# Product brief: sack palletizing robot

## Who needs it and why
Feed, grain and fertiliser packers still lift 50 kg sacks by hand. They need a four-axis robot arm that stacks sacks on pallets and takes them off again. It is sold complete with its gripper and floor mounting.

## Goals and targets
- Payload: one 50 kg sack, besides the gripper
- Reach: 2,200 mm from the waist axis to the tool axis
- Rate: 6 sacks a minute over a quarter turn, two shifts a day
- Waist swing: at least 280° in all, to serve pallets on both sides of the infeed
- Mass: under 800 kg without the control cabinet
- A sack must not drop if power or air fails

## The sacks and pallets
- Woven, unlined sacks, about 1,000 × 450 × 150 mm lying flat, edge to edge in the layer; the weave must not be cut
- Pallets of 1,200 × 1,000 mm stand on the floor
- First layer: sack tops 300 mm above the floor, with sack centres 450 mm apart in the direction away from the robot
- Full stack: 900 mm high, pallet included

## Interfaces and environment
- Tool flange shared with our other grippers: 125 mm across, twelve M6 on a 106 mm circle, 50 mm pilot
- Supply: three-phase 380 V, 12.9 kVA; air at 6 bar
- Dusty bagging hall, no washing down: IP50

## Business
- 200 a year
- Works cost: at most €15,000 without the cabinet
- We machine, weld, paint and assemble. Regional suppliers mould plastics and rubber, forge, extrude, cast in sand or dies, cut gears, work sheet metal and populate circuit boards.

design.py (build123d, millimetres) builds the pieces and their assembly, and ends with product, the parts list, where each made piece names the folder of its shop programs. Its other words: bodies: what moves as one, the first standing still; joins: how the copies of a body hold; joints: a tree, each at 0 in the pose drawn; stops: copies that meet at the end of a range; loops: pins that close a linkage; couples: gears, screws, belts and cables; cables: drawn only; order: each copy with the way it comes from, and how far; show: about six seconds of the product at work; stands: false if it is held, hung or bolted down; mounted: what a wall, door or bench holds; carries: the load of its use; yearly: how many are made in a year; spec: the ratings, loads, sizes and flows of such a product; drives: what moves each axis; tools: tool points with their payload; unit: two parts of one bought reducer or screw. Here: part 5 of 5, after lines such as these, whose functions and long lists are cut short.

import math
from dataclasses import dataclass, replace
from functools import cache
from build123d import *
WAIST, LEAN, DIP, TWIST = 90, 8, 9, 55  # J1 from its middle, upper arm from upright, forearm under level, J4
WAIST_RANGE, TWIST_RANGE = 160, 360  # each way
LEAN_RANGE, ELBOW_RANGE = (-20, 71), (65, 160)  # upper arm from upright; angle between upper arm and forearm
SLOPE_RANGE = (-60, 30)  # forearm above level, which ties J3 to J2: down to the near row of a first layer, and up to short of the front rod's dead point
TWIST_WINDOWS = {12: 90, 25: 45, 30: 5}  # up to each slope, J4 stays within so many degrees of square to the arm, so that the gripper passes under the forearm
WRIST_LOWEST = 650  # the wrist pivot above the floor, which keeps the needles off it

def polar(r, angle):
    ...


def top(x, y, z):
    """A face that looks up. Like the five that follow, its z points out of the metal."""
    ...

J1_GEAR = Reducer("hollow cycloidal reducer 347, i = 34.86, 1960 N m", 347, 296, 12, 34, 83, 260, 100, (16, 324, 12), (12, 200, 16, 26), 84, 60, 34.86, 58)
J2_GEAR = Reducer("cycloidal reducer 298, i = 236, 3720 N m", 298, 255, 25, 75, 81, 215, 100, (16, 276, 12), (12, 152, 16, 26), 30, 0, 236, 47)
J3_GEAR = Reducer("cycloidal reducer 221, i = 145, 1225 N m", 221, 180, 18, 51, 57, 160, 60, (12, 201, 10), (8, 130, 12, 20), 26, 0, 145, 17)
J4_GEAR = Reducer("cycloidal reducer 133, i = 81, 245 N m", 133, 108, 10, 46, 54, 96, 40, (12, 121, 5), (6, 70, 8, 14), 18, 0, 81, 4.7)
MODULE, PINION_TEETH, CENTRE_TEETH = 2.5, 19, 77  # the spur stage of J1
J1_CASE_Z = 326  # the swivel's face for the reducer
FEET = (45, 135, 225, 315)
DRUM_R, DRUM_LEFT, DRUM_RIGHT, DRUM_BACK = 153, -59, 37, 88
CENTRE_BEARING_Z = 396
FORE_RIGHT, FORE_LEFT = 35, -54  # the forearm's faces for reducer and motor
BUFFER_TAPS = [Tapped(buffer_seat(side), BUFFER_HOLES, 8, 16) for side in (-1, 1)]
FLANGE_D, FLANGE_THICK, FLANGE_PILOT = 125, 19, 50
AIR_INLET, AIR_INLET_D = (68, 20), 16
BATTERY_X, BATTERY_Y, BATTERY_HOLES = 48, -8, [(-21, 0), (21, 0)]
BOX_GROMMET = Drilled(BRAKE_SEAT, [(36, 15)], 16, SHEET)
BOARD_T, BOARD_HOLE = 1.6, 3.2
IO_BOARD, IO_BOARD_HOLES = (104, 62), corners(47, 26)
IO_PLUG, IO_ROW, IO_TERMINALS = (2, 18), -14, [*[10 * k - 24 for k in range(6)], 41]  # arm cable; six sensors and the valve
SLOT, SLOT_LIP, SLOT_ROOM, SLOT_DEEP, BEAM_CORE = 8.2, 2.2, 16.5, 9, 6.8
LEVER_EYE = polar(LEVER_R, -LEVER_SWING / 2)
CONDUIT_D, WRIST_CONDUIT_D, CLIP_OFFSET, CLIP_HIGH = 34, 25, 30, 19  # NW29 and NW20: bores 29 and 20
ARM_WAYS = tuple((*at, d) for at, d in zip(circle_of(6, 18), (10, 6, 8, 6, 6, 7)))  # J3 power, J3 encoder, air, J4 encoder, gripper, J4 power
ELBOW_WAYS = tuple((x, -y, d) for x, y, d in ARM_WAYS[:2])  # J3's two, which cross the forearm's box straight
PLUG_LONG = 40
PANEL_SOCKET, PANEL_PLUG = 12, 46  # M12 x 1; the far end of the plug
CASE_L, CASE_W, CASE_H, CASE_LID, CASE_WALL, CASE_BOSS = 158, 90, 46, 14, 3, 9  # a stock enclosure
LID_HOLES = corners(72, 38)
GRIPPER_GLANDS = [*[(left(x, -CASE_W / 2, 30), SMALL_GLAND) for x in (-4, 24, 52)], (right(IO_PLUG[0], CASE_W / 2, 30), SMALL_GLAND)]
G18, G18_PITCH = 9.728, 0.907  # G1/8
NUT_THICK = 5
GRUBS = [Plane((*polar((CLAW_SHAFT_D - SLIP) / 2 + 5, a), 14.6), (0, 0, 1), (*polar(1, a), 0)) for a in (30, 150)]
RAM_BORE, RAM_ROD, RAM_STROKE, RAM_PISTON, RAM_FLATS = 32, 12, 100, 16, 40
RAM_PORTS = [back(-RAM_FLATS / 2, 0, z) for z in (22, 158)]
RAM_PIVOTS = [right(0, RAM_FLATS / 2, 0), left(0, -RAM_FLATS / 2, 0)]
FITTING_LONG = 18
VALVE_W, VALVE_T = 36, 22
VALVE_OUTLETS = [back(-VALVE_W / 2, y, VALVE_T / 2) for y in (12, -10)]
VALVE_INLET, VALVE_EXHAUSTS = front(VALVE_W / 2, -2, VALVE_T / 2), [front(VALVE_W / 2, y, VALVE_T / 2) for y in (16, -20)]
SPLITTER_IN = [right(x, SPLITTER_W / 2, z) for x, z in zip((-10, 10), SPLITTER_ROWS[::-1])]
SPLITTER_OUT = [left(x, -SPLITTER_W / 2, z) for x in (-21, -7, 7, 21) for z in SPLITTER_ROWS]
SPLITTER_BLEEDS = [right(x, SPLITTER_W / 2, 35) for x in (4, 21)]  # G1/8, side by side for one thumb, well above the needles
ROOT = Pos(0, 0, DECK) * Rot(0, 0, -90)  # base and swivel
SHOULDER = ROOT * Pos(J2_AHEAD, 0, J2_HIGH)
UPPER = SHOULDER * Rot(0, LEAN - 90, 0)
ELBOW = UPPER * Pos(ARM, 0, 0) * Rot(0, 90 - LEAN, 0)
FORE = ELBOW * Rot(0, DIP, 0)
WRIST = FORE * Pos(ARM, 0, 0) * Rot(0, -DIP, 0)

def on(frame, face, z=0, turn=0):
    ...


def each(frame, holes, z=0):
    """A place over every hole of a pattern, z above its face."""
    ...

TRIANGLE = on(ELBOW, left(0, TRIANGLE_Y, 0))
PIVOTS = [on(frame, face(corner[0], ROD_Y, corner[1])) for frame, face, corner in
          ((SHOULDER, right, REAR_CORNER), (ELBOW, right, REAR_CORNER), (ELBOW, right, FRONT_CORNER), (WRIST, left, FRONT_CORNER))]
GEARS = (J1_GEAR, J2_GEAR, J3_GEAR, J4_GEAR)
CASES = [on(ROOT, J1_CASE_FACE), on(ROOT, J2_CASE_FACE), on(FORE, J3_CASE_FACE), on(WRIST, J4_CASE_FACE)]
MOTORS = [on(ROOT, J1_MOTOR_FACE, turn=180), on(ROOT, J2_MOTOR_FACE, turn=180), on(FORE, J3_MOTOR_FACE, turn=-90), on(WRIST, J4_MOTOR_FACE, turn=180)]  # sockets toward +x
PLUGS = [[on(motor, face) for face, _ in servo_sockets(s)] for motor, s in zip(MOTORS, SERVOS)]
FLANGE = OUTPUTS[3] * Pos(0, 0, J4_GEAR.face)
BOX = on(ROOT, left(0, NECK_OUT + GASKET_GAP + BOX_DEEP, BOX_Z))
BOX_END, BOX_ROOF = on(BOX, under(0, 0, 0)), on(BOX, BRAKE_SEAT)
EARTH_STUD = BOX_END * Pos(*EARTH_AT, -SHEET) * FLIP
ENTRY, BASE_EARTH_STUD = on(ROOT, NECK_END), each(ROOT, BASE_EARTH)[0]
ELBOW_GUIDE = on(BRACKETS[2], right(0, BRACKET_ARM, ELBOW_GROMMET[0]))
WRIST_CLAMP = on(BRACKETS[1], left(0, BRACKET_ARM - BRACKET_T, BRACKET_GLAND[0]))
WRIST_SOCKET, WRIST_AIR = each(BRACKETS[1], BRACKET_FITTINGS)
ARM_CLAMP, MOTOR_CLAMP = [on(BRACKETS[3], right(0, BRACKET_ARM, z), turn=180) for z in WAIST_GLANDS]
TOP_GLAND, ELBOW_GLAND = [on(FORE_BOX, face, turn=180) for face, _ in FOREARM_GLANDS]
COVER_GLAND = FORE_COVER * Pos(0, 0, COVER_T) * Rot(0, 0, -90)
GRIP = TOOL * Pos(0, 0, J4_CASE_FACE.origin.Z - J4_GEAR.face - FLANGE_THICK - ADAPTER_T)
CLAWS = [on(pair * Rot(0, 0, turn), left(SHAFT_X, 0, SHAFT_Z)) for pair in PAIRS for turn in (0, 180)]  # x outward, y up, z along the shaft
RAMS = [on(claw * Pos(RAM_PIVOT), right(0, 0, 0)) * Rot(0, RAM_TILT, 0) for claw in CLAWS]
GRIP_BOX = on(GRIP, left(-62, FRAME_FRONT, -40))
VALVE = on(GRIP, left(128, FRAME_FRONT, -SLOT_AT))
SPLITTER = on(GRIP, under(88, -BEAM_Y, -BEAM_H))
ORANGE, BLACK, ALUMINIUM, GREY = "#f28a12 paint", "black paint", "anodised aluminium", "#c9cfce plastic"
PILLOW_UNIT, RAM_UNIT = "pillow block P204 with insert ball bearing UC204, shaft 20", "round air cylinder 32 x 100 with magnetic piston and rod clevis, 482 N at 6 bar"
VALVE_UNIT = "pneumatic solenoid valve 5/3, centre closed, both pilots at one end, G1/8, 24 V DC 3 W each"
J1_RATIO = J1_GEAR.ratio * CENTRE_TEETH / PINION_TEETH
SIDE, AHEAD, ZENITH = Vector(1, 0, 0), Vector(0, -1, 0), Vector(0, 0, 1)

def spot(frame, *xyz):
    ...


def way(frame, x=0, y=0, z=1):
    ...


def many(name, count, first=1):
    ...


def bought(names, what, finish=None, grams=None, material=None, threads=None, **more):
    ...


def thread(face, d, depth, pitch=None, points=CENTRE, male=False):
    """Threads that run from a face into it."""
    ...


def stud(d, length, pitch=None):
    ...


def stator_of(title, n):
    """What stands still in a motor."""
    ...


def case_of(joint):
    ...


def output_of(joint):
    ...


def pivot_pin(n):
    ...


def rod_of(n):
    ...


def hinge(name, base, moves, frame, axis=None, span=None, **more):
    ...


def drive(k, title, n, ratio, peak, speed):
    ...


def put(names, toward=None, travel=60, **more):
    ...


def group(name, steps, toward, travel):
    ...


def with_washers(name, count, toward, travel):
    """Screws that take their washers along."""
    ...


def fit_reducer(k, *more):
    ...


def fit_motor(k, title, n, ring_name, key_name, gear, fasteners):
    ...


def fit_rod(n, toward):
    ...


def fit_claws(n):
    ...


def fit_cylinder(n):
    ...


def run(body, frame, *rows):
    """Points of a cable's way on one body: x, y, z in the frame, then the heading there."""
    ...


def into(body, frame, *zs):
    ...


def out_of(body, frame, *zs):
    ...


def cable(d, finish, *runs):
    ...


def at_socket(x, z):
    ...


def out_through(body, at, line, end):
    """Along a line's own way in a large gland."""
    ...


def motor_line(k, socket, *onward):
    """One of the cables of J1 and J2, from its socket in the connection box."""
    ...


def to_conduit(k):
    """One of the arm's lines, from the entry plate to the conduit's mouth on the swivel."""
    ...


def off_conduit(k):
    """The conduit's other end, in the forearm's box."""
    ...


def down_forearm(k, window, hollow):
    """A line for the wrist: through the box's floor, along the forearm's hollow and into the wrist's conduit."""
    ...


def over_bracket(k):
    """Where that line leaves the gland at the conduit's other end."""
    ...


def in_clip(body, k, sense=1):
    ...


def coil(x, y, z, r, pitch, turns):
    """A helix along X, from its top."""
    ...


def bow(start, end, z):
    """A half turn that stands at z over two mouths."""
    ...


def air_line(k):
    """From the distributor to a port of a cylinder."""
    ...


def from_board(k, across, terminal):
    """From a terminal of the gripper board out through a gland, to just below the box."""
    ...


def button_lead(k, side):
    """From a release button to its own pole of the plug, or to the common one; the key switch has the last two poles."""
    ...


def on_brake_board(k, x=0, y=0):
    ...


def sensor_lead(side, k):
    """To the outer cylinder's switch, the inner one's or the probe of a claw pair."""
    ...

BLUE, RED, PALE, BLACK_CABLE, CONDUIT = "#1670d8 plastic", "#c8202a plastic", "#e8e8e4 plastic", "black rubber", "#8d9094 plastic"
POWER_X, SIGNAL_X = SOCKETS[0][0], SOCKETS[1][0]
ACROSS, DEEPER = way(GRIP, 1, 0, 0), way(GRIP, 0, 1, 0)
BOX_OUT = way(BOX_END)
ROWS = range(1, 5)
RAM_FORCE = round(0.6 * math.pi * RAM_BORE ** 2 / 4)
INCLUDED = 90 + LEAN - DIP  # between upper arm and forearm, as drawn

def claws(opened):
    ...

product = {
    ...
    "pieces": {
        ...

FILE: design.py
        **bought("Gripper box", "ABS enclosure 158 x 90 x 60, IP65", GREY, 120, "ABS",
                 [*thread(top(0, 0, CASE_H), 4, 12, points=LID_HOLES), *thread(top(0, 0, CASE_BOSS), 3, 7.5, points=IO_BOARD_HOLES)]),
        **bought("Gripper box lid", "lid for an ABS enclosure 158 x 90", GREY, 60, "ABS"),
        **bought("Hanger nut, Bridge nut, Block nut", "T-slot nut with spring ball for 30 profile, slot 8, M8", "zinc steel", 11, "mild steel", thread(top(0, 0, -0.6), 8, SLOT_LIP + NUT_THICK - 0.6)),
        **bought("Small slot nut", "T-slot nut with spring ball for 30 profile, slot 8, M5", "zinc steel", 12, "mild steel", thread(top(0, 0, -0.6), 5, SLOT_LIP + NUT_THICK - 0.6)),
        **bought("Pillow block", PILLOW_UNIT, "#1f3a2e paint", 588, "cast iron"), **bought("Nipple cap", PILLOW_UNIT, "#22b573 plastic", 0.4, "LDPE"),
        **bought("Pillow block inner ring", PILLOW_UNIT, "blackened steel", 72, "bearing steel 100Cr6", [t for face in GRUBS for t in thread(face.offset(-0.9), 6, 4.1)]),
        **bought("Grub screw", "ISO4026 M6x5", "blackened steel"),
        **bought("Cylinder barrel", RAM_UNIT, "aluminium", 330, "aluminium",
                 [t for face in RAM_PIVOTS for t in thread(face, 6, 11)] + [t for face in RAM_PORTS for t in thread(face, G18, 6, G18_PITCH)]),
        **bought("Cylinder rod", RAM_UNIT, "chrome", 260, "steel C45"),
        **bought("Pivot screw", "shoulder screw 8 x 10, M6, ISO 7379", "blackened steel", 11, "alloy steel", stud(6, 9.5)),
        **bought("Clevis pin", "clevis pin 10 x 24 with groove", "zinc steel", 18, "steel C45"), **bought("Clevis clip", "DIN6799 8"),
        **bought("Cylinder switch", "reed switch 24 V on a band clip, for a 32 cylinder", "dark grey plastic", 9, "PA6 and stainless strip", flexible=True),  # only its band bends
        **bought("Sack probe switch", "plunger probe switch 24 V, M12, 3 mm to switch and 40 mm overtravel", "#b9bdbd paint", 110, "stainless steel 304", stud(12, 30)),
        **bought("Valve body", VALVE_UNIT, "aluminium", 118, "aluminium",
                 [t for face in (*VALVE_OUTLETS, VALVE_INLET, *VALVE_EXHAUSTS) for t in thread(face, G18, 8, G18_PITCH)]),
        **bought("Valve coil", VALVE_UNIT, "black plastic", 83, "PA6 over copper"),
        **bought("Air elbow", "swivel elbow G1/8 for push-in tube 8 mm, 10 bar", "black plastic", 11, "brass and PBT", stud(G18, 5, G18_PITCH)),
        **bought("Air fitting", "push-in fitting G1/8, 8 mm tube, 10 bar", "nickel", 10, "brass", stud(G18, 6, G18_PITCH)),
        **bought("Silencer", "sintered silencer G1/8 with exhaust throttle", "brass", 7, "bronze", stud(G18, 6, G18_PITCH)),
        **bought("Air distributor", "push-in distributor block, twice 1 to 4, 8 mm tube, with two ports G1/8", "#5c6168 plastic", 120, "PBT-GF30",
                 [t for face in SPLITTER_BLEEDS for t in thread(face, G18, 6, G18_PITCH)]),
        **bought("Bleed valve", "residual pressure release valve G1/8, push to vent and turn to latch, 10 bar", "#4aa3e8 plastic", 14, "brass", stud(G18, 5, G18_PITCH)),
    },
    "bodies": {
        "base": ["Base-1", "Table-1"],
        "swivel": ["Swivel-1", *case_of("J1"), "J1 spigot ring-1", *many("J1 case screw", 16), "Centre bearing outer ring-1", "Tube seal-1", "Stop block-1", *many("Stop block screw", 2),
                   "Stop dowel-1", *many("Anchor dowel", 2), "Waist bracket-1", *many("Bracket screw", 2, 7), "Harness gland-2", "Conduit gland-2", *many("Gland nut", 2, 3),
                   *many("Grease plug", 3), *stator_of("Big", 1), *stator_of("Big", 2), *many("Motor ring", 2), *many("Motor screw", 8), *many("Power plug", 2), *many("Encoder plug", 2),
                   *case_of("J2"), "J2 spigot ring-1", *many("J2 case screw", 16), "Anchor post-1", *many("Anchor screw", 4), *pivot_pin(1),
                   "Short bracket-1", *many("Bracket screw", 2), "Conduit clip-1", "Bracket clip screw-1", "Bracket clip nut-1"],
        "J1 rotor": ["Big servo rotor-1", "Motor key-1", "Pinion-1", "Pinion washer-1", "Pinion screw-1"],
        "J1 centre gear": ["J1 centre gear-1", "Centre bearing inner ring-1"],
        "J2 rotor": ["Big servo rotor-2", "Motor key-2", "J2 input gear-1", "Input gear screw-1"],
        "upper arm": ["Upper arm-1", *output_of("J2"), *many("J2 output screw", 12), *many("J2 output washer", 12), "Hub cover-1", *many("Hub cover screw", 6), "Core hole plug-1",
                      *many("Shoulder buffer", 2), *many("Buffer screw", 4), *many("Output dowel", 2, 2),
                      *output_of("J3"), *many("J3 output screw", 8), *many("J3 output washer", 8), "Elbow stub-1", *many("Stub screw", 6), *many("Elbow bearing cone", 2), "Elbow lock nut-1",
                      *many("Conduit clip", 2, 2), *many("Clip screw", 2)],
        "forearm": ["Forearm-1", *case_of("J3"), "J3 spigot ring-1", *many("J3 case screw", 12), *stator_of("Elbow", 1), "Motor ring-3", *many("Motor screw", 4, 9), "Power plug-3", "Encoder plug-3",
                    *many("Grease plug", 2, 4), "Elbow stop-1", *many("Elbow stop screw", 2), "Stop dowel-2", *many("Elbow buffer", 2), *many("Wrist circlip", 2),
                    "Forearm box-1", "Forearm box lid-1", *many("Forearm box screw", 4), *many("Lid screw", 4), "Conduit gland-1", "Elbow gland-1", *many("Gland nut", 2, 5),
                    "Window cover-1", *many("Window cover screw", 4), "Wrist conduit gland-1", "Wrist gland nut-1", *many("Wrist bearing cup", 2), *many("Wrist seal", 2)],
        "J3 rotor": ["Elbow servo rotor-1", "Motor key-3", "J3 input gear-1", "Input gear screw-2"],
        "triangle": ["Triangle-1", "Elbow circlip-1", *many("Elbow bearing cup", 2), "Elbow seal-1", "Hub cap-1", *many("Hub cap screw", 6), *pivot_pin(2), *pivot_pin(3),
                     "Long bracket-1", *many("Bracket screw", 2, 5), "Elbow grommet-1"],
        "rear rod": rod_of(1),
        "front rod": rod_of(2),
        "wrist": ["Wrist-1", *many("Wrist bearing cone", 2), "Wrist pin-1", *many("Wrist pin screw", 4), "Wrist sleeve-1", "Wrist lock nut-1", *pivot_pin(4), *case_of("J4"), "J4 spigot ring-1",
                  *many("J4 case screw", 12), *stator_of("Wrist", 1), "Wrist motor ring-1", *many("Wrist motor screw", 4), "Wrist power plug-1", "Encoder plug-4",
                  "Short bracket-2", *many("Bracket screw", 2, 3), "Wrist conduit gland-2", "Wrist gland nut-2", *many("Small grease plug", 2),
                  "Gripper socket-1", "Gripper plug-1", "Wrist air fitting-1", *many("Fitting nut", 2)],
        "J4 rotor": ["Wrist servo rotor-1", "Wrist motor key-1", "J4 input gear-1", "Wrist gear screw-1"],
        "gripper": [*output_of("J4"), "Tool flange-1", *many("J4 output screw", 6), "J4 output dowel-1", "Flange dowel-1", "Adapter-1", *many("Adapter screw", 12), *many("Frame beam", 2), *many("Carrier beam", 4),
                    *many("Cross beam", 8), *many("Side plate", 4), *many("Frame screw", 32), *many("Bridge", 2), *many("Sack probe switch", 2), *many("Packer", 8), *many("Pillow block", 8),
                    *[name for kind, count in (("Hanger", 4), ("Bridge", 8), ("Block", 16)) for part in ("nut", "washer", "screw") for name in many(f"{kind} {part}", count)],
                    "Valve body-1", "Valve coil-1", *many("Air fitting", 3), *many("Silencer", 2), *many("Valve screw", 2), "Air distributor-1", *many("Distributor screw", 2), *many("Small slot nut", 8),
                    "Gripper box-1", "Gripper box lid-1", *many("Gripper box screw", 4), *many("Lid screw", 4, 5), *many("Signal gland", 2), *many("Sensor gland", 2), "Gripper board-1", *many("Gripper board screw", 4),
                    *many("Small gland nut", 4), *many("Bleed valve", 2), *many("Nipple cap", 8)],
        **{f"claws {n}": [f"Claw shaft-{n}", f"Claw key-{n}", f"Lever-{n}", *many("Claw arm", 4, 4 * n - 3), *many("Hook", 4, 4 * n - 3), *many("Claw set screw", 5, 5 * n - 4),
                          *many("Pillow block inner ring", 2, 2 * n - 1), *many("Grub screw", 4, 4 * n - 3)] for n in ROWS},
        **{f"barrel {n}": [f"Cylinder barrel-{n}", *many("Pivot screw", 2, 2 * n - 1), *many("Air elbow", 2, 2 * n - 1), f"Cylinder switch-{n}"] for n in ROWS},
        **{f"piston {n}": [f"Cylinder rod-{n}", f"Clevis pin-{n}", f"Clevis clip-{n}"] for n in ROWS},
    },
    "joins": [
        *[[f"Leg-{n}", other, "weld"] for n in ROWS for other in (f"Sole-{n}", "Table-1")],  # MIG fillets
        *[[f"Rail-{n + 1}", f"Leg-{(n + k) % 4 + 1}", "weld"] for n in range(8) for k in (2, 3)],
        *[[f"Hook-{n}", f"Claw arm-{n}", "weld"] for n in range(1, 17)],  # TIG, preheated, away from the hard point
        ["Cable tube-1", "J1 reducer output-1", "press"], ["Centre bearing inner ring-1", "J1 centre gear-1", "press"], ["Centre bearing outer ring-1", "Swivel-1", "press"],
        ["Tube seal-1", "Swivel-1", "press"], ["Elbow seal-1", "Triangle-1", "press"], ["Core hole plug-1", "Upper arm-1", "press"], ["Flange dowel-1", "Tool flange-1", "press"],
        ["Tube liner-1", "Cable tube-1", "press"], ["J4 output dowel-1", "J4 reducer output-1", "press"], *[[f"Output dowel-{n}", f"J{n} reducer output-1", "press"] for n in (1, 2, 3)],
        *[[name, "Swivel-1", "press"] for name in ("Stop dowel-1", *many("Anchor dowel", 2))], ["Stop dowel-2", "Forearm-1", "press"], *[[name, "Table-1", "press"] for name in many("Table dowel", 2)],
        *[[f"{name}-{n}", host, "press"] for name, host in (("Elbow bearing cup", "Triangle-1"), ("Wrist bearing cup", "Forearm-1"), ("Wrist seal", "Forearm-1")) for n in (1, 2)],
        *[[f"Rod bearing outer ring-{n}", f"Rod-{(n + 3) // 4}", "press"] for n in range(1, 9)],
        *[[f"Circlip-{n}", f"Rod-{(n + 3) // 4}", "snap"] for n in range(1, 9)],
        *[[f"Cylinder switch-{n}", f"Cylinder barrel-{n}", "clamp"] for n in ROWS], *[[f"Clevis clip-{n}", f"Clevis pin-{n}", "snap"] for n in ROWS],
        ["Box grommet-1", "Connection box-1", "snap"], ["Elbow grommet-1", "Long bracket-1", "snap"],
        ["Elbow circlip-1", "Triangle-1", "snap"], *[[name, "Forearm-1", "snap"] for name in many("Wrist circlip", 2)],
        *[[name, "Connection box-1", "press"] for name in (*many("Clinch nut", 12), *many("Small clinch nut", 6))],  # the sheet flows into their knurl and undercut
    ],

    "joints": [
        hinge("J1", "base", "swivel", ROOT * Pos(0, 0, J1_CASE_Z), span=[-WAIST_RANGE - WAIST, WAIST_RANGE - WAIST]),
        hinge("J2", "swivel", "upper arm", SHOULDER * Pos(0, DRUM_RIGHT, 0), SIDE, [a - LEAN for a in LEAN_RANGE]),
        # J3 turns the forearm on the upper arm; "after" names the lean at which the limits on the forearm's slope leave the most of its range open
        hinge("J3", "upper arm", "forearm", ELBOW * Pos(0, FORE_RIGHT, 0), -SIDE, [a - INCLUDED for a in ELBOW_RANGE], after={"J2": 26}),
        hinge("triangle pivot", "upper arm", "triangle", TRIANGLE, SIDE),
        hinge("rear rod pivot", "swivel", "rear rod", PIVOTS[0], SIDE),
        hinge("front rod pivot", "triangle", "front rod", PIVOTS[2], SIDE),
        hinge("wrist pivot", "forearm", "wrist", WRIST, SIDE),
        hinge("J4", "wrist", "gripper", CASES[3], ZENITH, [-TWIST_RANGE - TWIST, TWIST_RANGE - TWIST]),
        hinge("J1 centre gear", "swivel", "J1 centre gear", ROOT * Pos(0, 0, CENTRE_BEARING_Z)),
        *[hinge(f"J{k + 1} motor", base, f"J{k + 1} rotor", MOTORS[k], axis) for k, (base, axis) in enumerate((("swivel", ZENITH), ("swivel", SIDE), ("forearm", -SIDE), ("wrist", ZENITH)))],
        *[hinge(f"claws {n}", "gripper", f"claws {n}", CLAWS[n - 1]) for n in ROWS],
        *[hinge(f"barrel {n}", "gripper", f"barrel {n}", RAMS[n - 1], way(CLAWS[n - 1])) for n in ROWS],
        *[{"name": f"piston {n}", "type": "slide", "on": f"barrel {n}", "moves": f"piston {n}", "at": spot(RAMS[n - 1]), "axis": way(RAMS[n - 1]), "range": [0, RAM_STROKE]} for n in ROWS],
    ],
    "stops": [{"joint": f"piston {n}", "at": at, "between": [f"Cylinder rod-{n}", f"Cylinder barrel-{n}"]} for n in ROWS for at in (0, RAM_STROKE)],
    "loops": [{"between": ["rear rod", "triangle"], "at": spot(PIVOTS[1]), "axis": SIDE}, {"between": ["front rod", "wrist"], "at": spot(PIVOTS[3]), "axis": SIDE},
              *[{"between": [f"piston {n}", f"claws {n}"], "at": spot(CLAWS[n - 1], *LEVER_EYE, 0), "axis": way(CLAWS[n - 1])} for n in ROWS]],
    "couples": [
        {"follows": "J1 centre gear", "drive": "J1", "ratio": -J1_GEAR.ratio, "between": ["J1 centre gear-1", "J1 reducer output-1"], "unit": True},
        {"follows": "J1 motor", "drive": "J1 centre gear", "ratio": -CENTRE_TEETH / PINION_TEETH, "between": ["Pinion-1", "J1 centre gear-1"]},
        *[{"follows": f"J{k} motor", "drive": f"J{k}", "ratio": sign * GEARS[k - 1].ratio, "between": [f"J{k} input gear-1", f"J{k} reducer output-1"], "unit": True} for k, sign in ((2, 1), (3, -1), (4, 1))],
    ],
    "drives": [drive(0, "Big", 1, J1_RATIO, 4900, 84), drive(1, "Big", 2, J2_GEAR.ratio, 7800, 70), drive(2, "Elbow", 1, J3_GEAR.ratio, 3060, 108), drive(3, "Wrist", 1, J4_GEAR.ratio, 490, 198),
               *[{"joint": f"piston {n}", "by": [f"Cylinder barrel-{n}", f"Cylinder rod-{n}"], "rated": RAM_FORCE, "peak": RAM_FORCE, "speed": 250} for n in ROWS]],
    # The payload is the sack; with the gripper the flange carries 90 kg. At full reach that is 97% of J2's rated torque and 89% of J3's, so with a full sack the controller
    # doubles its ramps to 0.8 s and keeps J2 to 60 degrees a second, its motor's rated speed. Over a cycle, loaded out and empty back, J2 then runs at 88% and J3 at 77%.
    "tools": [{"on": "Tool flange-1", "at": spot(FLANGE, 0, 0, FLANGE_THICK), "payload_kg": 50}],
    # The cabinet stands by itself. Through the power socket (12 poles of 40 A, and earth) it gives 400 V three-phase from four servo amplifiers: J1 and J2 9 A rated and 27 A peak,
    # J3 6 and 18 A, J4 2 and 6 A. Through the signal socket (42 poles of 10 A) it gives 24 V 5 A for the brakes, 5 V 0.5 A for the encoders and 24 V 1 A for the gripper.
    # Its stop buttons open the amplifiers' contactor, drop the brakes and cut both pilots of the valve. Earth goes to the connection box's stud, and on to the base.
    # Each motor has a power cable (phases, earth and the brake's pair) and a screened encoder cable, both unbroken from socket to plug and good for 360 degrees of twist a metre.
    # J3's two cables leave the arm's conduit in the forearm's box. J4's two, the gripper's and the air tube go on through the forearm to the wrist's conduit;
    # the last two end at a socket and a fitting on the wrist's bracket. Every gland that the harness passes is split, its hole and lock nut pass the plugs one by one,
    # and the conduits are slit, so the harness goes in with its plugs on. Each conduit has such a gland at both ends, which grips it and the lines in it.
    # The arm's conduit is 380 long from its upper clip to the elbow's guide and 925 from there to the forearm; at bends of three diameters the worst poses need 365 and 860.
    # The wrist's conduit is 425 long, and keeps such bends at every slope.
    # The brake board clamps each brake coil at 36 V, frees it by its own button while the key is held turned, and feeds the encoders from the 3.6 V battery.
    # The gripper board switches the valve's two pilots, and passes four cylinder switches and two probes on to the controller's inputs. Without current the claws stay as they are.
    # Air at 6 bar comes in at the connection box, from the cell's lockable shut-off and dump valve. The gripper's valve shuts the air in the cylinders,
    # so for work at the claws the sack is set down and both bleed valves on the distributor are latched open: that vents both sides of all pistons, and the rows turn by hand.
    # Lines are drawn up to the mouths of a conduit and not inside it, and without the cores that branch off in the connection box
    "cables": [
        cable(11, BLACK_CABLE, motor_line(0, (POWER_X - 7, 150), (-198, -64, 608, 0, -1, 0.25)), into("swivel", PLUGS[0][0], PLUG_LONG + 36, PLUG_LONG)),
        cable(11, BLACK_CABLE, motor_line(1, (POWER_X + 8, 150), (-222, -76, 555, 0, -1, -0.5), (-170, -195, 478, 0.8, -0.7, -0.55), (-40, -246, 440, 1, -0.1, 0.2), (40, -246, 522, 0.6, 0, 1)),
              into("swivel", PLUGS[1][0], PLUG_LONG + 4, PLUG_LONG)),
        cable(8, BLACK_CABLE, motor_line(2, (SIGNAL_X - 9, 122), (-205, -62, 648, 0, -1, 0.7)), into("swivel", PLUGS[0][1], PLUG_LONG + 30, PLUG_LONG)),
        cable(8, "#6b5a26 plastic", motor_line(3, (SIGNAL_X - 4, 131), (-244, -86, 575, 0, -1, -0.4), (-175, -262, 460, 0.7, -0.8, -0.45), (20, -392, 440, 0.5, -0.2, 1), (50, -365, 550, 0.3, 1, 0.7)),
              into("swivel", PLUGS[1][1], PLUG_LONG + 4, PLUG_LONG)),
        cable(CONDUIT_D, CONDUIT, out_of("swivel", ARM_CLAMP, 1, 40), run("swivel", ROOT, (-272, 146, 460, 0, 1, -0.45)),
              in_clip("swivel", 0, -1), run("swivel", ROOT, (70, 322, 394, 0.9, 0.4, 0.2)), run("upper arm", ROOT, (190, 360, 520, 0.35, 0, 1), (238, 312, 730, 0.14, -0.35, 1)), in_clip("upper arm", 1), in_clip("upper arm", 2),
              run("upper arm", UPPER, (700, 266, 40, 0.75, 0.25, 0.65), (774, 315, 78, 0.75, 0.6, 0.05), (841, 359, 56, 0.8, 0.4, -0.6)), into("triangle", ELBOW_GUIDE, 10, -14),
              run("triangle", ELBOW, (21, 319, 162, -0.05, -0.55, 0.85), (50, 163, 295, 0.35, -0.9, 0.3)), run("forearm", FORE, (158, -41, 271, 0.7, -0.45, -0.55)), into("forearm", TOP_GLAND, 40, 1)),
        *[cable(ARM_WAYS[k][2], BLACK_CABLE, at_socket(*socket), to_conduit(k))
          for k, socket in ((0, (POWER_X + 8, 165)), (1, (SIGNAL_X - 2, 141)), (3, (SIGNAL_X + 10, 148)), (4, (SIGNAL_X + 6, 158)), (5, (POWER_X, 175)))],
        cable(8, PALE, into("base", BOX_END * Pos(*AIR_INLET), -10, -22), to_conduit(2)),
        cable(10, BLACK_CABLE, off_conduit(0), out_through("forearm", ELBOW_GLAND, ELBOW_WAYS[0], 38), run("forearm", FORE, (120, -135, -190, -1, -0.45, -0.1)), into("forearm", PLUGS[2][0], PLUG_LONG + 6, PLUG_LONG)),
        cable(6, BLACK_CABLE, off_conduit(1), out_through("forearm", ELBOW_GLAND, ELBOW_WAYS[1], 38), run("forearm", FORE, (130, -170, -210, -1, -0.7, -0.1)), into("forearm", PLUGS[2][1], PLUG_LONG + 6, PLUG_LONG)),
        *[cable(ARM_WAYS[k][2], PALE if k == 2 else BLACK_CABLE, down_forearm(k, *points))
          for k, *points in ((2, (-14, -13), (-3, -5)), (3, (-5, -5), (-10, 6)), (4, (-10, 5), (8, -2)), (5, (-23, 2), (6, 15)))],
        cable(WRIST_CONDUIT_D, CONDUIT, out_of("forearm", COVER_GLAND, 1, 33), run("forearm", FORE, (858, -183, -50, 0.8, -0.3, -0.65)),
              run("wrist", WRIST, (32, -157, -90, 0.8, 0.4, 0.2)), into("wrist", WRIST_CLAMP, 33, 1)),
        cable(7, BLACK_CABLE, over_bracket(5), run("wrist", WRIST, (70, -101, 96, -0.3, 0.6, 0.1), (18, -19, 95, 0.2, 0.8, -1)), into("wrist", PLUGS[3][0], PLUG_LONG + 2, PLUG_LONG)),
        cable(6, BLACK_CABLE, over_bracket(3), run("wrist", WRIST, (66, -80, 128, -1, 0.9, 0.4), (18, -32, 128, 0, 1, -0.6)), into("wrist", PLUGS[3][1], PLUG_LONG + 2, PLUG_LONG)),
        cable(6, BLACK_CABLE, over_bracket(4), run("wrist", WRIST, *bow((104.2, -128.8), (90, -166), 60)), out_of("wrist", WRIST_SOCKET, -10)),
        cable(8, PALE, over_bracket(2), run("wrist", WRIST, *bow((110.5, -122), (120, -166), 68)), out_of("wrist", WRIST_AIR, -10)),
        # the gripper's cable and hose are coiled, to 0.8 m each, which lets them wrap the wrist for a full turn of J4 either way
        cable(6, BLACK_CABLE, out_of("wrist", WRIST_SOCKET, PANEL_PLUG), run("wrist", WRIST, *coil(94, -170, -42, 19, 8, 7)[1:]), run("wrist", WRIST, (196, -190, -34, 1, 0, -0.2)),
              into("gripper", on(GRIP_BOX, GRIPPER_GLANDS[3][0]), 28, -9), run("gripper", GRIP_BOX, (*IO_PLUG, CASE_BOSS + BOARD_T, 0, 0, -1))),
        cable(8, RED, out_of("wrist", WRIST_AIR, 6, 18), run("wrist", WRIST, (146, -140, -10, 0.7, 0.8, -0.4), (176, -88, -38, 0.4, 1, 0)), run("wrist", WRIST * Pos(215, -72, -66) * Rot(0, 0, 180), *coil(24, 0, 0, 27, -10, 5)[1:-3]),
              run("gripper", GRIP, (56, -112, 24, 1, -0.1, -0.1), (112, -128, 16, 1, -0.4, 0), (168, -152, 38, 1, -0.5, 0), (198, -167, 12, 0, -0.1, -1)), into("gripper", on(VALVE, VALVE_INLET), FITTING_LONG + 1, FITTING_LONG - 10)),
        *[cable(8, BLUE, out_of("gripper", on(VALVE, VALVE_OUTLETS[k]), FITTING_LONG - 10, FITTING_LONG + 1), run("gripper", GRIP, (48 + 6 * k, -188 - 6 * k, -32 - 10 * k, 0.2 * k, -0.7 - 0.3 * k, -1), (66 + 16 * k, -200 - 8 * k, -76 + 10 * k, 0.7, 0.4, -0.4)),
                into("gripper", on(SPLITTER, SPLITTER_IN[k]), 5, -6)) for k in (0, 1)],
        *[air_line(k) for k in range(8)], *[sensor_lead(side, k) for side in (1, -1) for k in range(3)],
        cable(6, BLACK_CABLE, from_board(2, (0, 0), IO_TERMINALS[6]), run("gripper", GRIP, (50, -205, -135, 1, -0.2, 0)), run("gripper", VALVE, (-4, -66, VALVE_T + 12, 0, 1, 0))),
        cable(3, "#6fae2e plastic", run("base", BOX, (POWER_X, -28, 12, 0, 0, 1), (8, -40, 40, 1, 0.2, 0), (60, -6, 16, 0.4, 1, -0.5)), run("base", EARTH_STUD, (0, -5, 1.5, 0, 1, 0))),
        cable(3, "#6fae2e plastic", run("base", EARTH_STUD, (5, 0, 2.5, 1, 0, 0.6)), run("base", BOX, (84, 0, 34, 0, -1, 0.7), (30, -66, 100, -1, -0.2, 0.6)), run("base", BASE_EARTH_STUD, (5, 0, 1.5, -1, 0, -0.1))),
        *[cable(5, BLACK_CABLE, run("base", BOX, (x, 28, 12, 0, 0, 1), ((x + 36) / 2, 42, 40 + k, (36 - x) / 30, 0.6, 0.3)), out_of("base", each(BOX, BOX_GROMMET)[0] * Pos(0, -k), -10, 6),
                run("base", BOX_ROOF, (4, 6 - k, 36, -1, -0.3, 0)), on_brake_board(0, 4 * k)) for x, k in ((SIGNAL_X - 8, -2.6), (SIGNAL_X + 4, 2.6))],
        *[cable(1.6, colour, run("base", BOX_ROOF, (BATTERY_X - 16, BATTERY_Y + y, 12, -1, 0, 0.3), (17, y - 7, 19, -1, 0, 0)), on_brake_board(2, y=y)) for colour, y in ((RED, -1.25), (BLACK_CABLE, 1.25))],
        *[button_lead(k, side) for k in range(5) for side in (-1, 1)],
    ],
    "order": [
        put(many("Sole", 4)), put(many("Leg", 4), ZENITH), put(many("Rail", 4), ZENITH, 450), put(many("Rail", 4, 5), ZENITH, 140), put("Table-1", ZENITH), put(many("Table dowel", 2), ZENITH, 25),
        *group("waist", [put("Swivel-1"), *fit_reducer(0, put("Cable tube-1", -ZENITH, 215), put("Grease plug-6", -ZENITH, 20), put("Centre bearing inner ring-1, Centre bearing outer ring-1", ZENITH)),
                         *group("base", [put("Base-1"), *group("stop post", [put("Stop post-1"), put("Stop buffer-1", AHEAD, 15), put("Stop buffer-2", -AHEAD, 15)], ZENITH, 20),
                                         put(many("Stop foot screw", 2), ZENITH, 50)], -ZENITH, 60), put(many("J1 output screw", 12), -ZENITH)], ZENITH, 50),
        put(many("Foot washer", 8), ZENITH, 20), put(many("Foot screw", 8), ZENITH, 115),
        *[put(f"Eye bolt-{n}", path=[25 * ZENITH, way(ROOT, *polar(150, a), 0)]) for n, a in enumerate(FEET, 1)], put("Tube seal-1", ZENITH, 25), put("Tube liner-1", ZENITH, 245),
        put("Waist bracket-1", ZENITH, 20), put(many("Bracket screw", 2, 7), ZENITH, 15), put("Harness gland-2, Conduit gland-2", -AHEAD, 20), put(many("Gland nut", 2, 3), AHEAD, 15),
        *fit_motor(0, "Big", 1, "Motor ring-1", "Motor key-1", ["Pinion-1", "Pinion washer-1", "Pinion screw-1"], many("Motor screw", 4)),
        put("Stop dowel-1", AHEAD, 20), put("Stop block-1", AHEAD), put(many("Stop block screw", 2), AHEAD), put("Grease plug-1, Grease plug-3", ZENITH, 20), put("Grease plug-2", AHEAD, 30),
        *fit_reducer(1), *fit_motor(1, "Big", 2, "Motor ring-2", "Motor key-2", ["J2 input gear-1", "Input gear screw-1"], many("Motor screw", 4, 5)),
        put(many("Anchor dowel", 2), ZENITH, 20), put("Anchor post-1", ZENITH), put(many("Anchor screw", 4), ZENITH, 45),
        *group("upper arm", [put("Upper arm-1"), put("Core hole plug-1", way(UPPER, 0, 0, -1), 45),
                             *[put(names, way(on(UPPER, taps.on)), 60) for n, taps in enumerate(BUFFER_TAPS) for names in (f"Shoulder buffer-{n + 1}", many("Buffer screw", 2, 2 * n + 1))]], SIDE, 100),
        *with_washers("J2 output", 12, SIDE, 150), put("Hub cover-1", SIDE), put(many("Hub cover screw", 6), SIDE, 20),
        *group("forearm", [put("Forearm-1"), *fit_reducer(2), *fit_motor(2, "Elbow", 1, "Motor ring-3", "Motor key-3", ["J3 input gear-1", "Input gear screw-2"], many("Motor screw", 4, 9)),
                           put(many("Grease plug", 2, 4), -SIDE, 20), put("Stop dowel-2", SIDE, 20), put("Elbow stop-1", SIDE, 20), put(many("Elbow stop screw", 2), SIDE, 50),
                           put("Elbow buffer-1", -way(FORE), 20), put("Elbow buffer-2", way(FORE), 20),
                           *[put(f"{name}-{n}", s * SIDE, 40) for n, s in ((1, 1), (2, -1)) for name in ("Wrist circlip", "Wrist bearing cup", "Wrist bearing cone", "Wrist seal")]], -SIDE, 100),
        *with_washers("J3 output", 8, SIDE, 80), put("Elbow stub-1", SIDE), put(many("Stub screw", 6), SIDE),
        *group("triangle", [put("Triangle-1"), put("Elbow circlip-1", SIDE, 35), put("Elbow bearing cup-2", SIDE, 35), *[put(f"{name}-1", -SIDE, 35) for name in ("Elbow bearing cup", "Elbow bearing cone", "Elbow seal")]], SIDE, 90),
        put("Elbow bearing cone-2", SIDE, 50), put("Elbow lock nut-1", SIDE, 30), put("Hub cap-1", SIDE, 20), put(many("Hub cap screw", 6), SIDE, 40),
        *group("wrist", [put("Wrist-1"), *fit_reducer(3), *fit_motor(3, "Wrist", 1, "Wrist motor ring-1", "Wrist motor key-1", ["J4 input gear-1", "Wrist gear screw-1"], many("Wrist motor screw", 4)),
                         put("Tool flange-1", -ZENITH, 20), put(many("J4 output screw", 6), -ZENITH, 30), put("Flange dowel-1", -ZENITH, 20),
                         put("Small grease plug-1", SIDE, 15), put("Small grease plug-2", -SIDE, 15)], AHEAD, 120),
        put("Wrist pin-1", SIDE, 190), put(many("Wrist pin screw", 4), SIDE, 20), put("Wrist sleeve-1", -SIDE, 70), put("Wrist lock nut-1", -SIDE, 20),
        *fit_rod(1, -AHEAD), *fit_rod(2, ZENITH),
        *group("entry plate", [put("Entry plate-1"), put("Harness gland-1, Arm gland-1", -BOX_OUT, 20), put(many("Gland nut", 2), BOX_OUT, 15)], BOX_OUT, 50),
        put([*many("Entry plate screw", 4), "Earth ring terminal-3", "Box gasket-1"], BOX_OUT, 15), put("Base earth screw-1", BOX_OUT, 15),
        *group("connection box", [put("Connection box-1"), put(many("Clinch nut", 8), -BOX_OUT, 10), put([*many("Clinch nut", 4, 9), *many("Small clinch nut", 6)], -ZENITH, 10),
                                  put("Harness socket-1, Signal socket-1, Air inlet-1, Earth screw-1", BOX_OUT, 25), put(many("Socket screw", 8), BOX_OUT, 15),
                                  *[put(names, -BOX_OUT, 25) for names in ("Air inlet nut-1, Earth ring terminal-1", "Earth ring terminal-2", "Earth nut-1")],
                                  put(["Box grommet-1", "Brake gasket-1", *many("Standoff", 4), "Encoder battery-1"], ZENITH, 15), put("Brake board-1", ZENITH, 15),
                                  put([*many("Brake board screw", 4), *many("Battery screw", 2)], ZENITH, 15),
                                  *group("brake box", [put("Brake box-1"), put([*many("Brake release button", 4), "Brake key switch-1"], ZENITH, 30), put(many("Button nut", 5), -ZENITH, 50)], ZENITH, 55),
                                  put(many("Brake box screw", 4), ZENITH, 15)], BOX_OUT, 60),
        put(many("Box screw", 6), BOX_OUT, 15), put("Harness hood-1, Signal hood-1", BOX_OUT, 30), put("Base cover-1", -ZENITH, 50), put(many("Base cover screw", 6), -ZENITH, 20),
        put("Short bracket-1, Long bracket-1", SIDE, 20), put("Short bracket-2", -SIDE, 20), put([*many("Bracket screw", 2), *many("Bracket screw", 2, 5)], SIDE, 15), put(many("Bracket screw", 2, 3), -SIDE, 15),
        put("Elbow grommet-1", way(ELBOW_GUIDE), 15), put("Conduit clip-1", -ZENITH, 15), put("Bracket clip screw-1", -ZENITH, 20), put("Bracket clip nut-1", ZENITH, 15),
        put(many("Conduit clip", 2, 2), SIDE, 15), put(many("Clip screw", 2), SIDE, 15),
        put("Wrist conduit gland-2", -ZENITH, 20), put("Wrist gland nut-2", ZENITH, 15), put("Wrist air fitting-1", -ZENITH, 25), put("Fitting nut-2, Gripper socket-1", ZENITH, 25),
        put("Fitting nut-1", -ZENITH, 25), put("Gripper plug-1", -ZENITH, 15),
        *group("window cover", [put("Window cover-1"), put("Wrist conduit gland-1", -SIDE, 20), put("Wrist gland nut-1", SIDE, 15)], -SIDE, 20),
        put("Forearm box-1", -SIDE, 20), put([*many("Forearm box screw", 4), *many("Window cover screw", 4)], -SIDE, 75),
        *[put(name, s * way(FORE), 15) for name, s in (("Conduit gland-1", 1), ("Gland nut-5", -1), ("Elbow gland-1", -1), ("Gland nut-6", 1))],
        put("Forearm box lid-1", -SIDE, 20), put(many("Lid screw", 4), -SIDE, 25),
        *[put(names, way(pair[0]), 15) for pair, names in zip(PLUGS, ("Power plug-1, Encoder plug-1", "Power plug-2, Encoder plug-2", "Power plug-3, Encoder plug-3", "Wrist power plug-1, Encoder plug-4"))],
        put("Adapter-1", -ZENITH, 20), put(many("Adapter screw", 12), -ZENITH, 30),
        *group("gripper", [
            put(many("Cross beam", 8)), put(many("Bridge nut", 8), DEEPER, 160),
            *[step for s, frame, carriers, plates in ((-1, 1, (1, 4), 1), (1, 2, (2, 3), 3)) for step in (
                put([f"Frame beam-{frame}", *[f"Carrier beam-{n}" for n in carriers]], s * DEEPER, 20), *([put(many("Small slot nut", 8), ACROSS, 490)] if s < 0 else []),
                put(many("Side plate", 2, plates), s * DEEPER, 20), put(many("Frame screw", 16, 8 * plates - 7), s * DEEPER, 60))],
            put(many("Hanger nut", 4), ACROSS, 420), put(many("Block nut", 8), ACROSS, 400), put(many("Block nut", 8, 9), -ACROSS, 400),
            put("Bridge-1", ACROSS, 420), put("Bridge-2", -ACROSS, 420),
            put(many("Bridge washer", 8), ZENITH, 10), put(many("Bridge screw", 8), ZENITH, 35), put(many("Sack probe switch", 2), ZENITH, 210),
            put(many("Packer", 8), -ZENITH, 20), *[step for n in ROWS for step in fit_claws(n)], *with_washers("Block", 16, -ZENITH, 50),
            *[step for n in ROWS for step in fit_cylinder(n)],
            *group("valve", [put("Valve body-1, Valve coil-1"), put(many("Air fitting", 2), -ACROSS, 10), put(["Air fitting-3", *many("Silencer", 2)], ACROSS, 10)], -DEEPER, 20),
            put(many("Valve screw", 2), -DEEPER, 35), *group("distributor", [put("Air distributor-1"), put(many("Bleed valve", 2), way(on(SPLITTER, SPLITTER_BLEEDS[0])), 10)], -ZENITH, 20),
            put(many("Distributor screw", 2), -ZENITH, 55),
            put("Gripper box-1", -DEEPER, 20), put(many("Gripper box screw", 4), -DEEPER, 55), put([*many("Sensor gland", 2), "Signal gland-1"], -ZENITH, 15), put("Signal gland-2", ZENITH, 15),
            put(many("Small gland nut", 3), ZENITH, 10), put("Small gland nut-4", -ZENITH, 10), put("Gripper board-1", -DEEPER, 45),
            put(many("Gripper board screw", 4), -DEEPER, 45), put("Gripper box lid-1", -DEEPER, 20), put(many("Lid screw", 4, 5), -DEEPER, 25)], -ZENITH, 40),
        put(many("Hanger washer", 4), ZENITH, 10), put(many("Hanger screw", 4), ZENITH, 28),
    ],
    "show": [{"move": {"J4": 35, **claws(1)}, "seconds": 0.7}, {"move": {"J2": 17, "J3": -17}, "seconds": 0.9}, {"move": claws(0), "seconds": 0.5},
             {"move": {"J2": 0, "J3": 0}, "seconds": 0.9}, {"move": {"J1": 65, "J2": 22, "J3": 36, "J4": -55}, "seconds": 1.3}, {"move": claws(1), "seconds": 0.5},
             {"move": {"J1": 0, "J2": 0, "J3": 0, "J4": 0, **claws(0)}, "seconds": 1.3}],
    "carries": [{"on": many("Hook", 16), "newtons": 490}],  # a sack of the full payload; it hangs outside the shafts, so it holds the claws shut if the air fails
    "stands": False,
    "mounted": many("Sole", 4),
    "spec": {"grams": 561_000 + 38_000 + 114_000,
             "volts": 380, "watts": 12_940,  # the cabinet's supply, in VA
             "ip": 50,
             "loads": [{"on": "Tool flange-1", "newtons": 883, "way": [0, 0, -1], "at": spot(FLANGE, 0, 0, FLANGE_THICK)}],  # gripper and sack, 90 kg
             "limits": {"forearm_slope": list(SLOPE_RANGE), "wrist_lowest": WRIST_LOWEST, "J4_off_square_by_slope": [list(pair) for pair in TWIST_WINDOWS.items()]},
             "mates": [["Tool flange-1", "PCD 106"]],
             "flows": [{"of": "air", "bar": 6, "bore": 4, "in": spot(on(SPLITTER, SPLITTER_IN[k], -2)), "out": spot(on(SPLITTER, SPLITTER_OUT[1 - k], -2))} for k in (0, 1)]
             + [{"of": "air", "bar": 6, "bore": 3, "in": spot(on(SPLITTER, SPLITTER_OUT[1 - k], -2)), "out": spot(on(SPLITTER, SPLITTER_BLEEDS[k], -8))} for k in (0, 1)]},
}
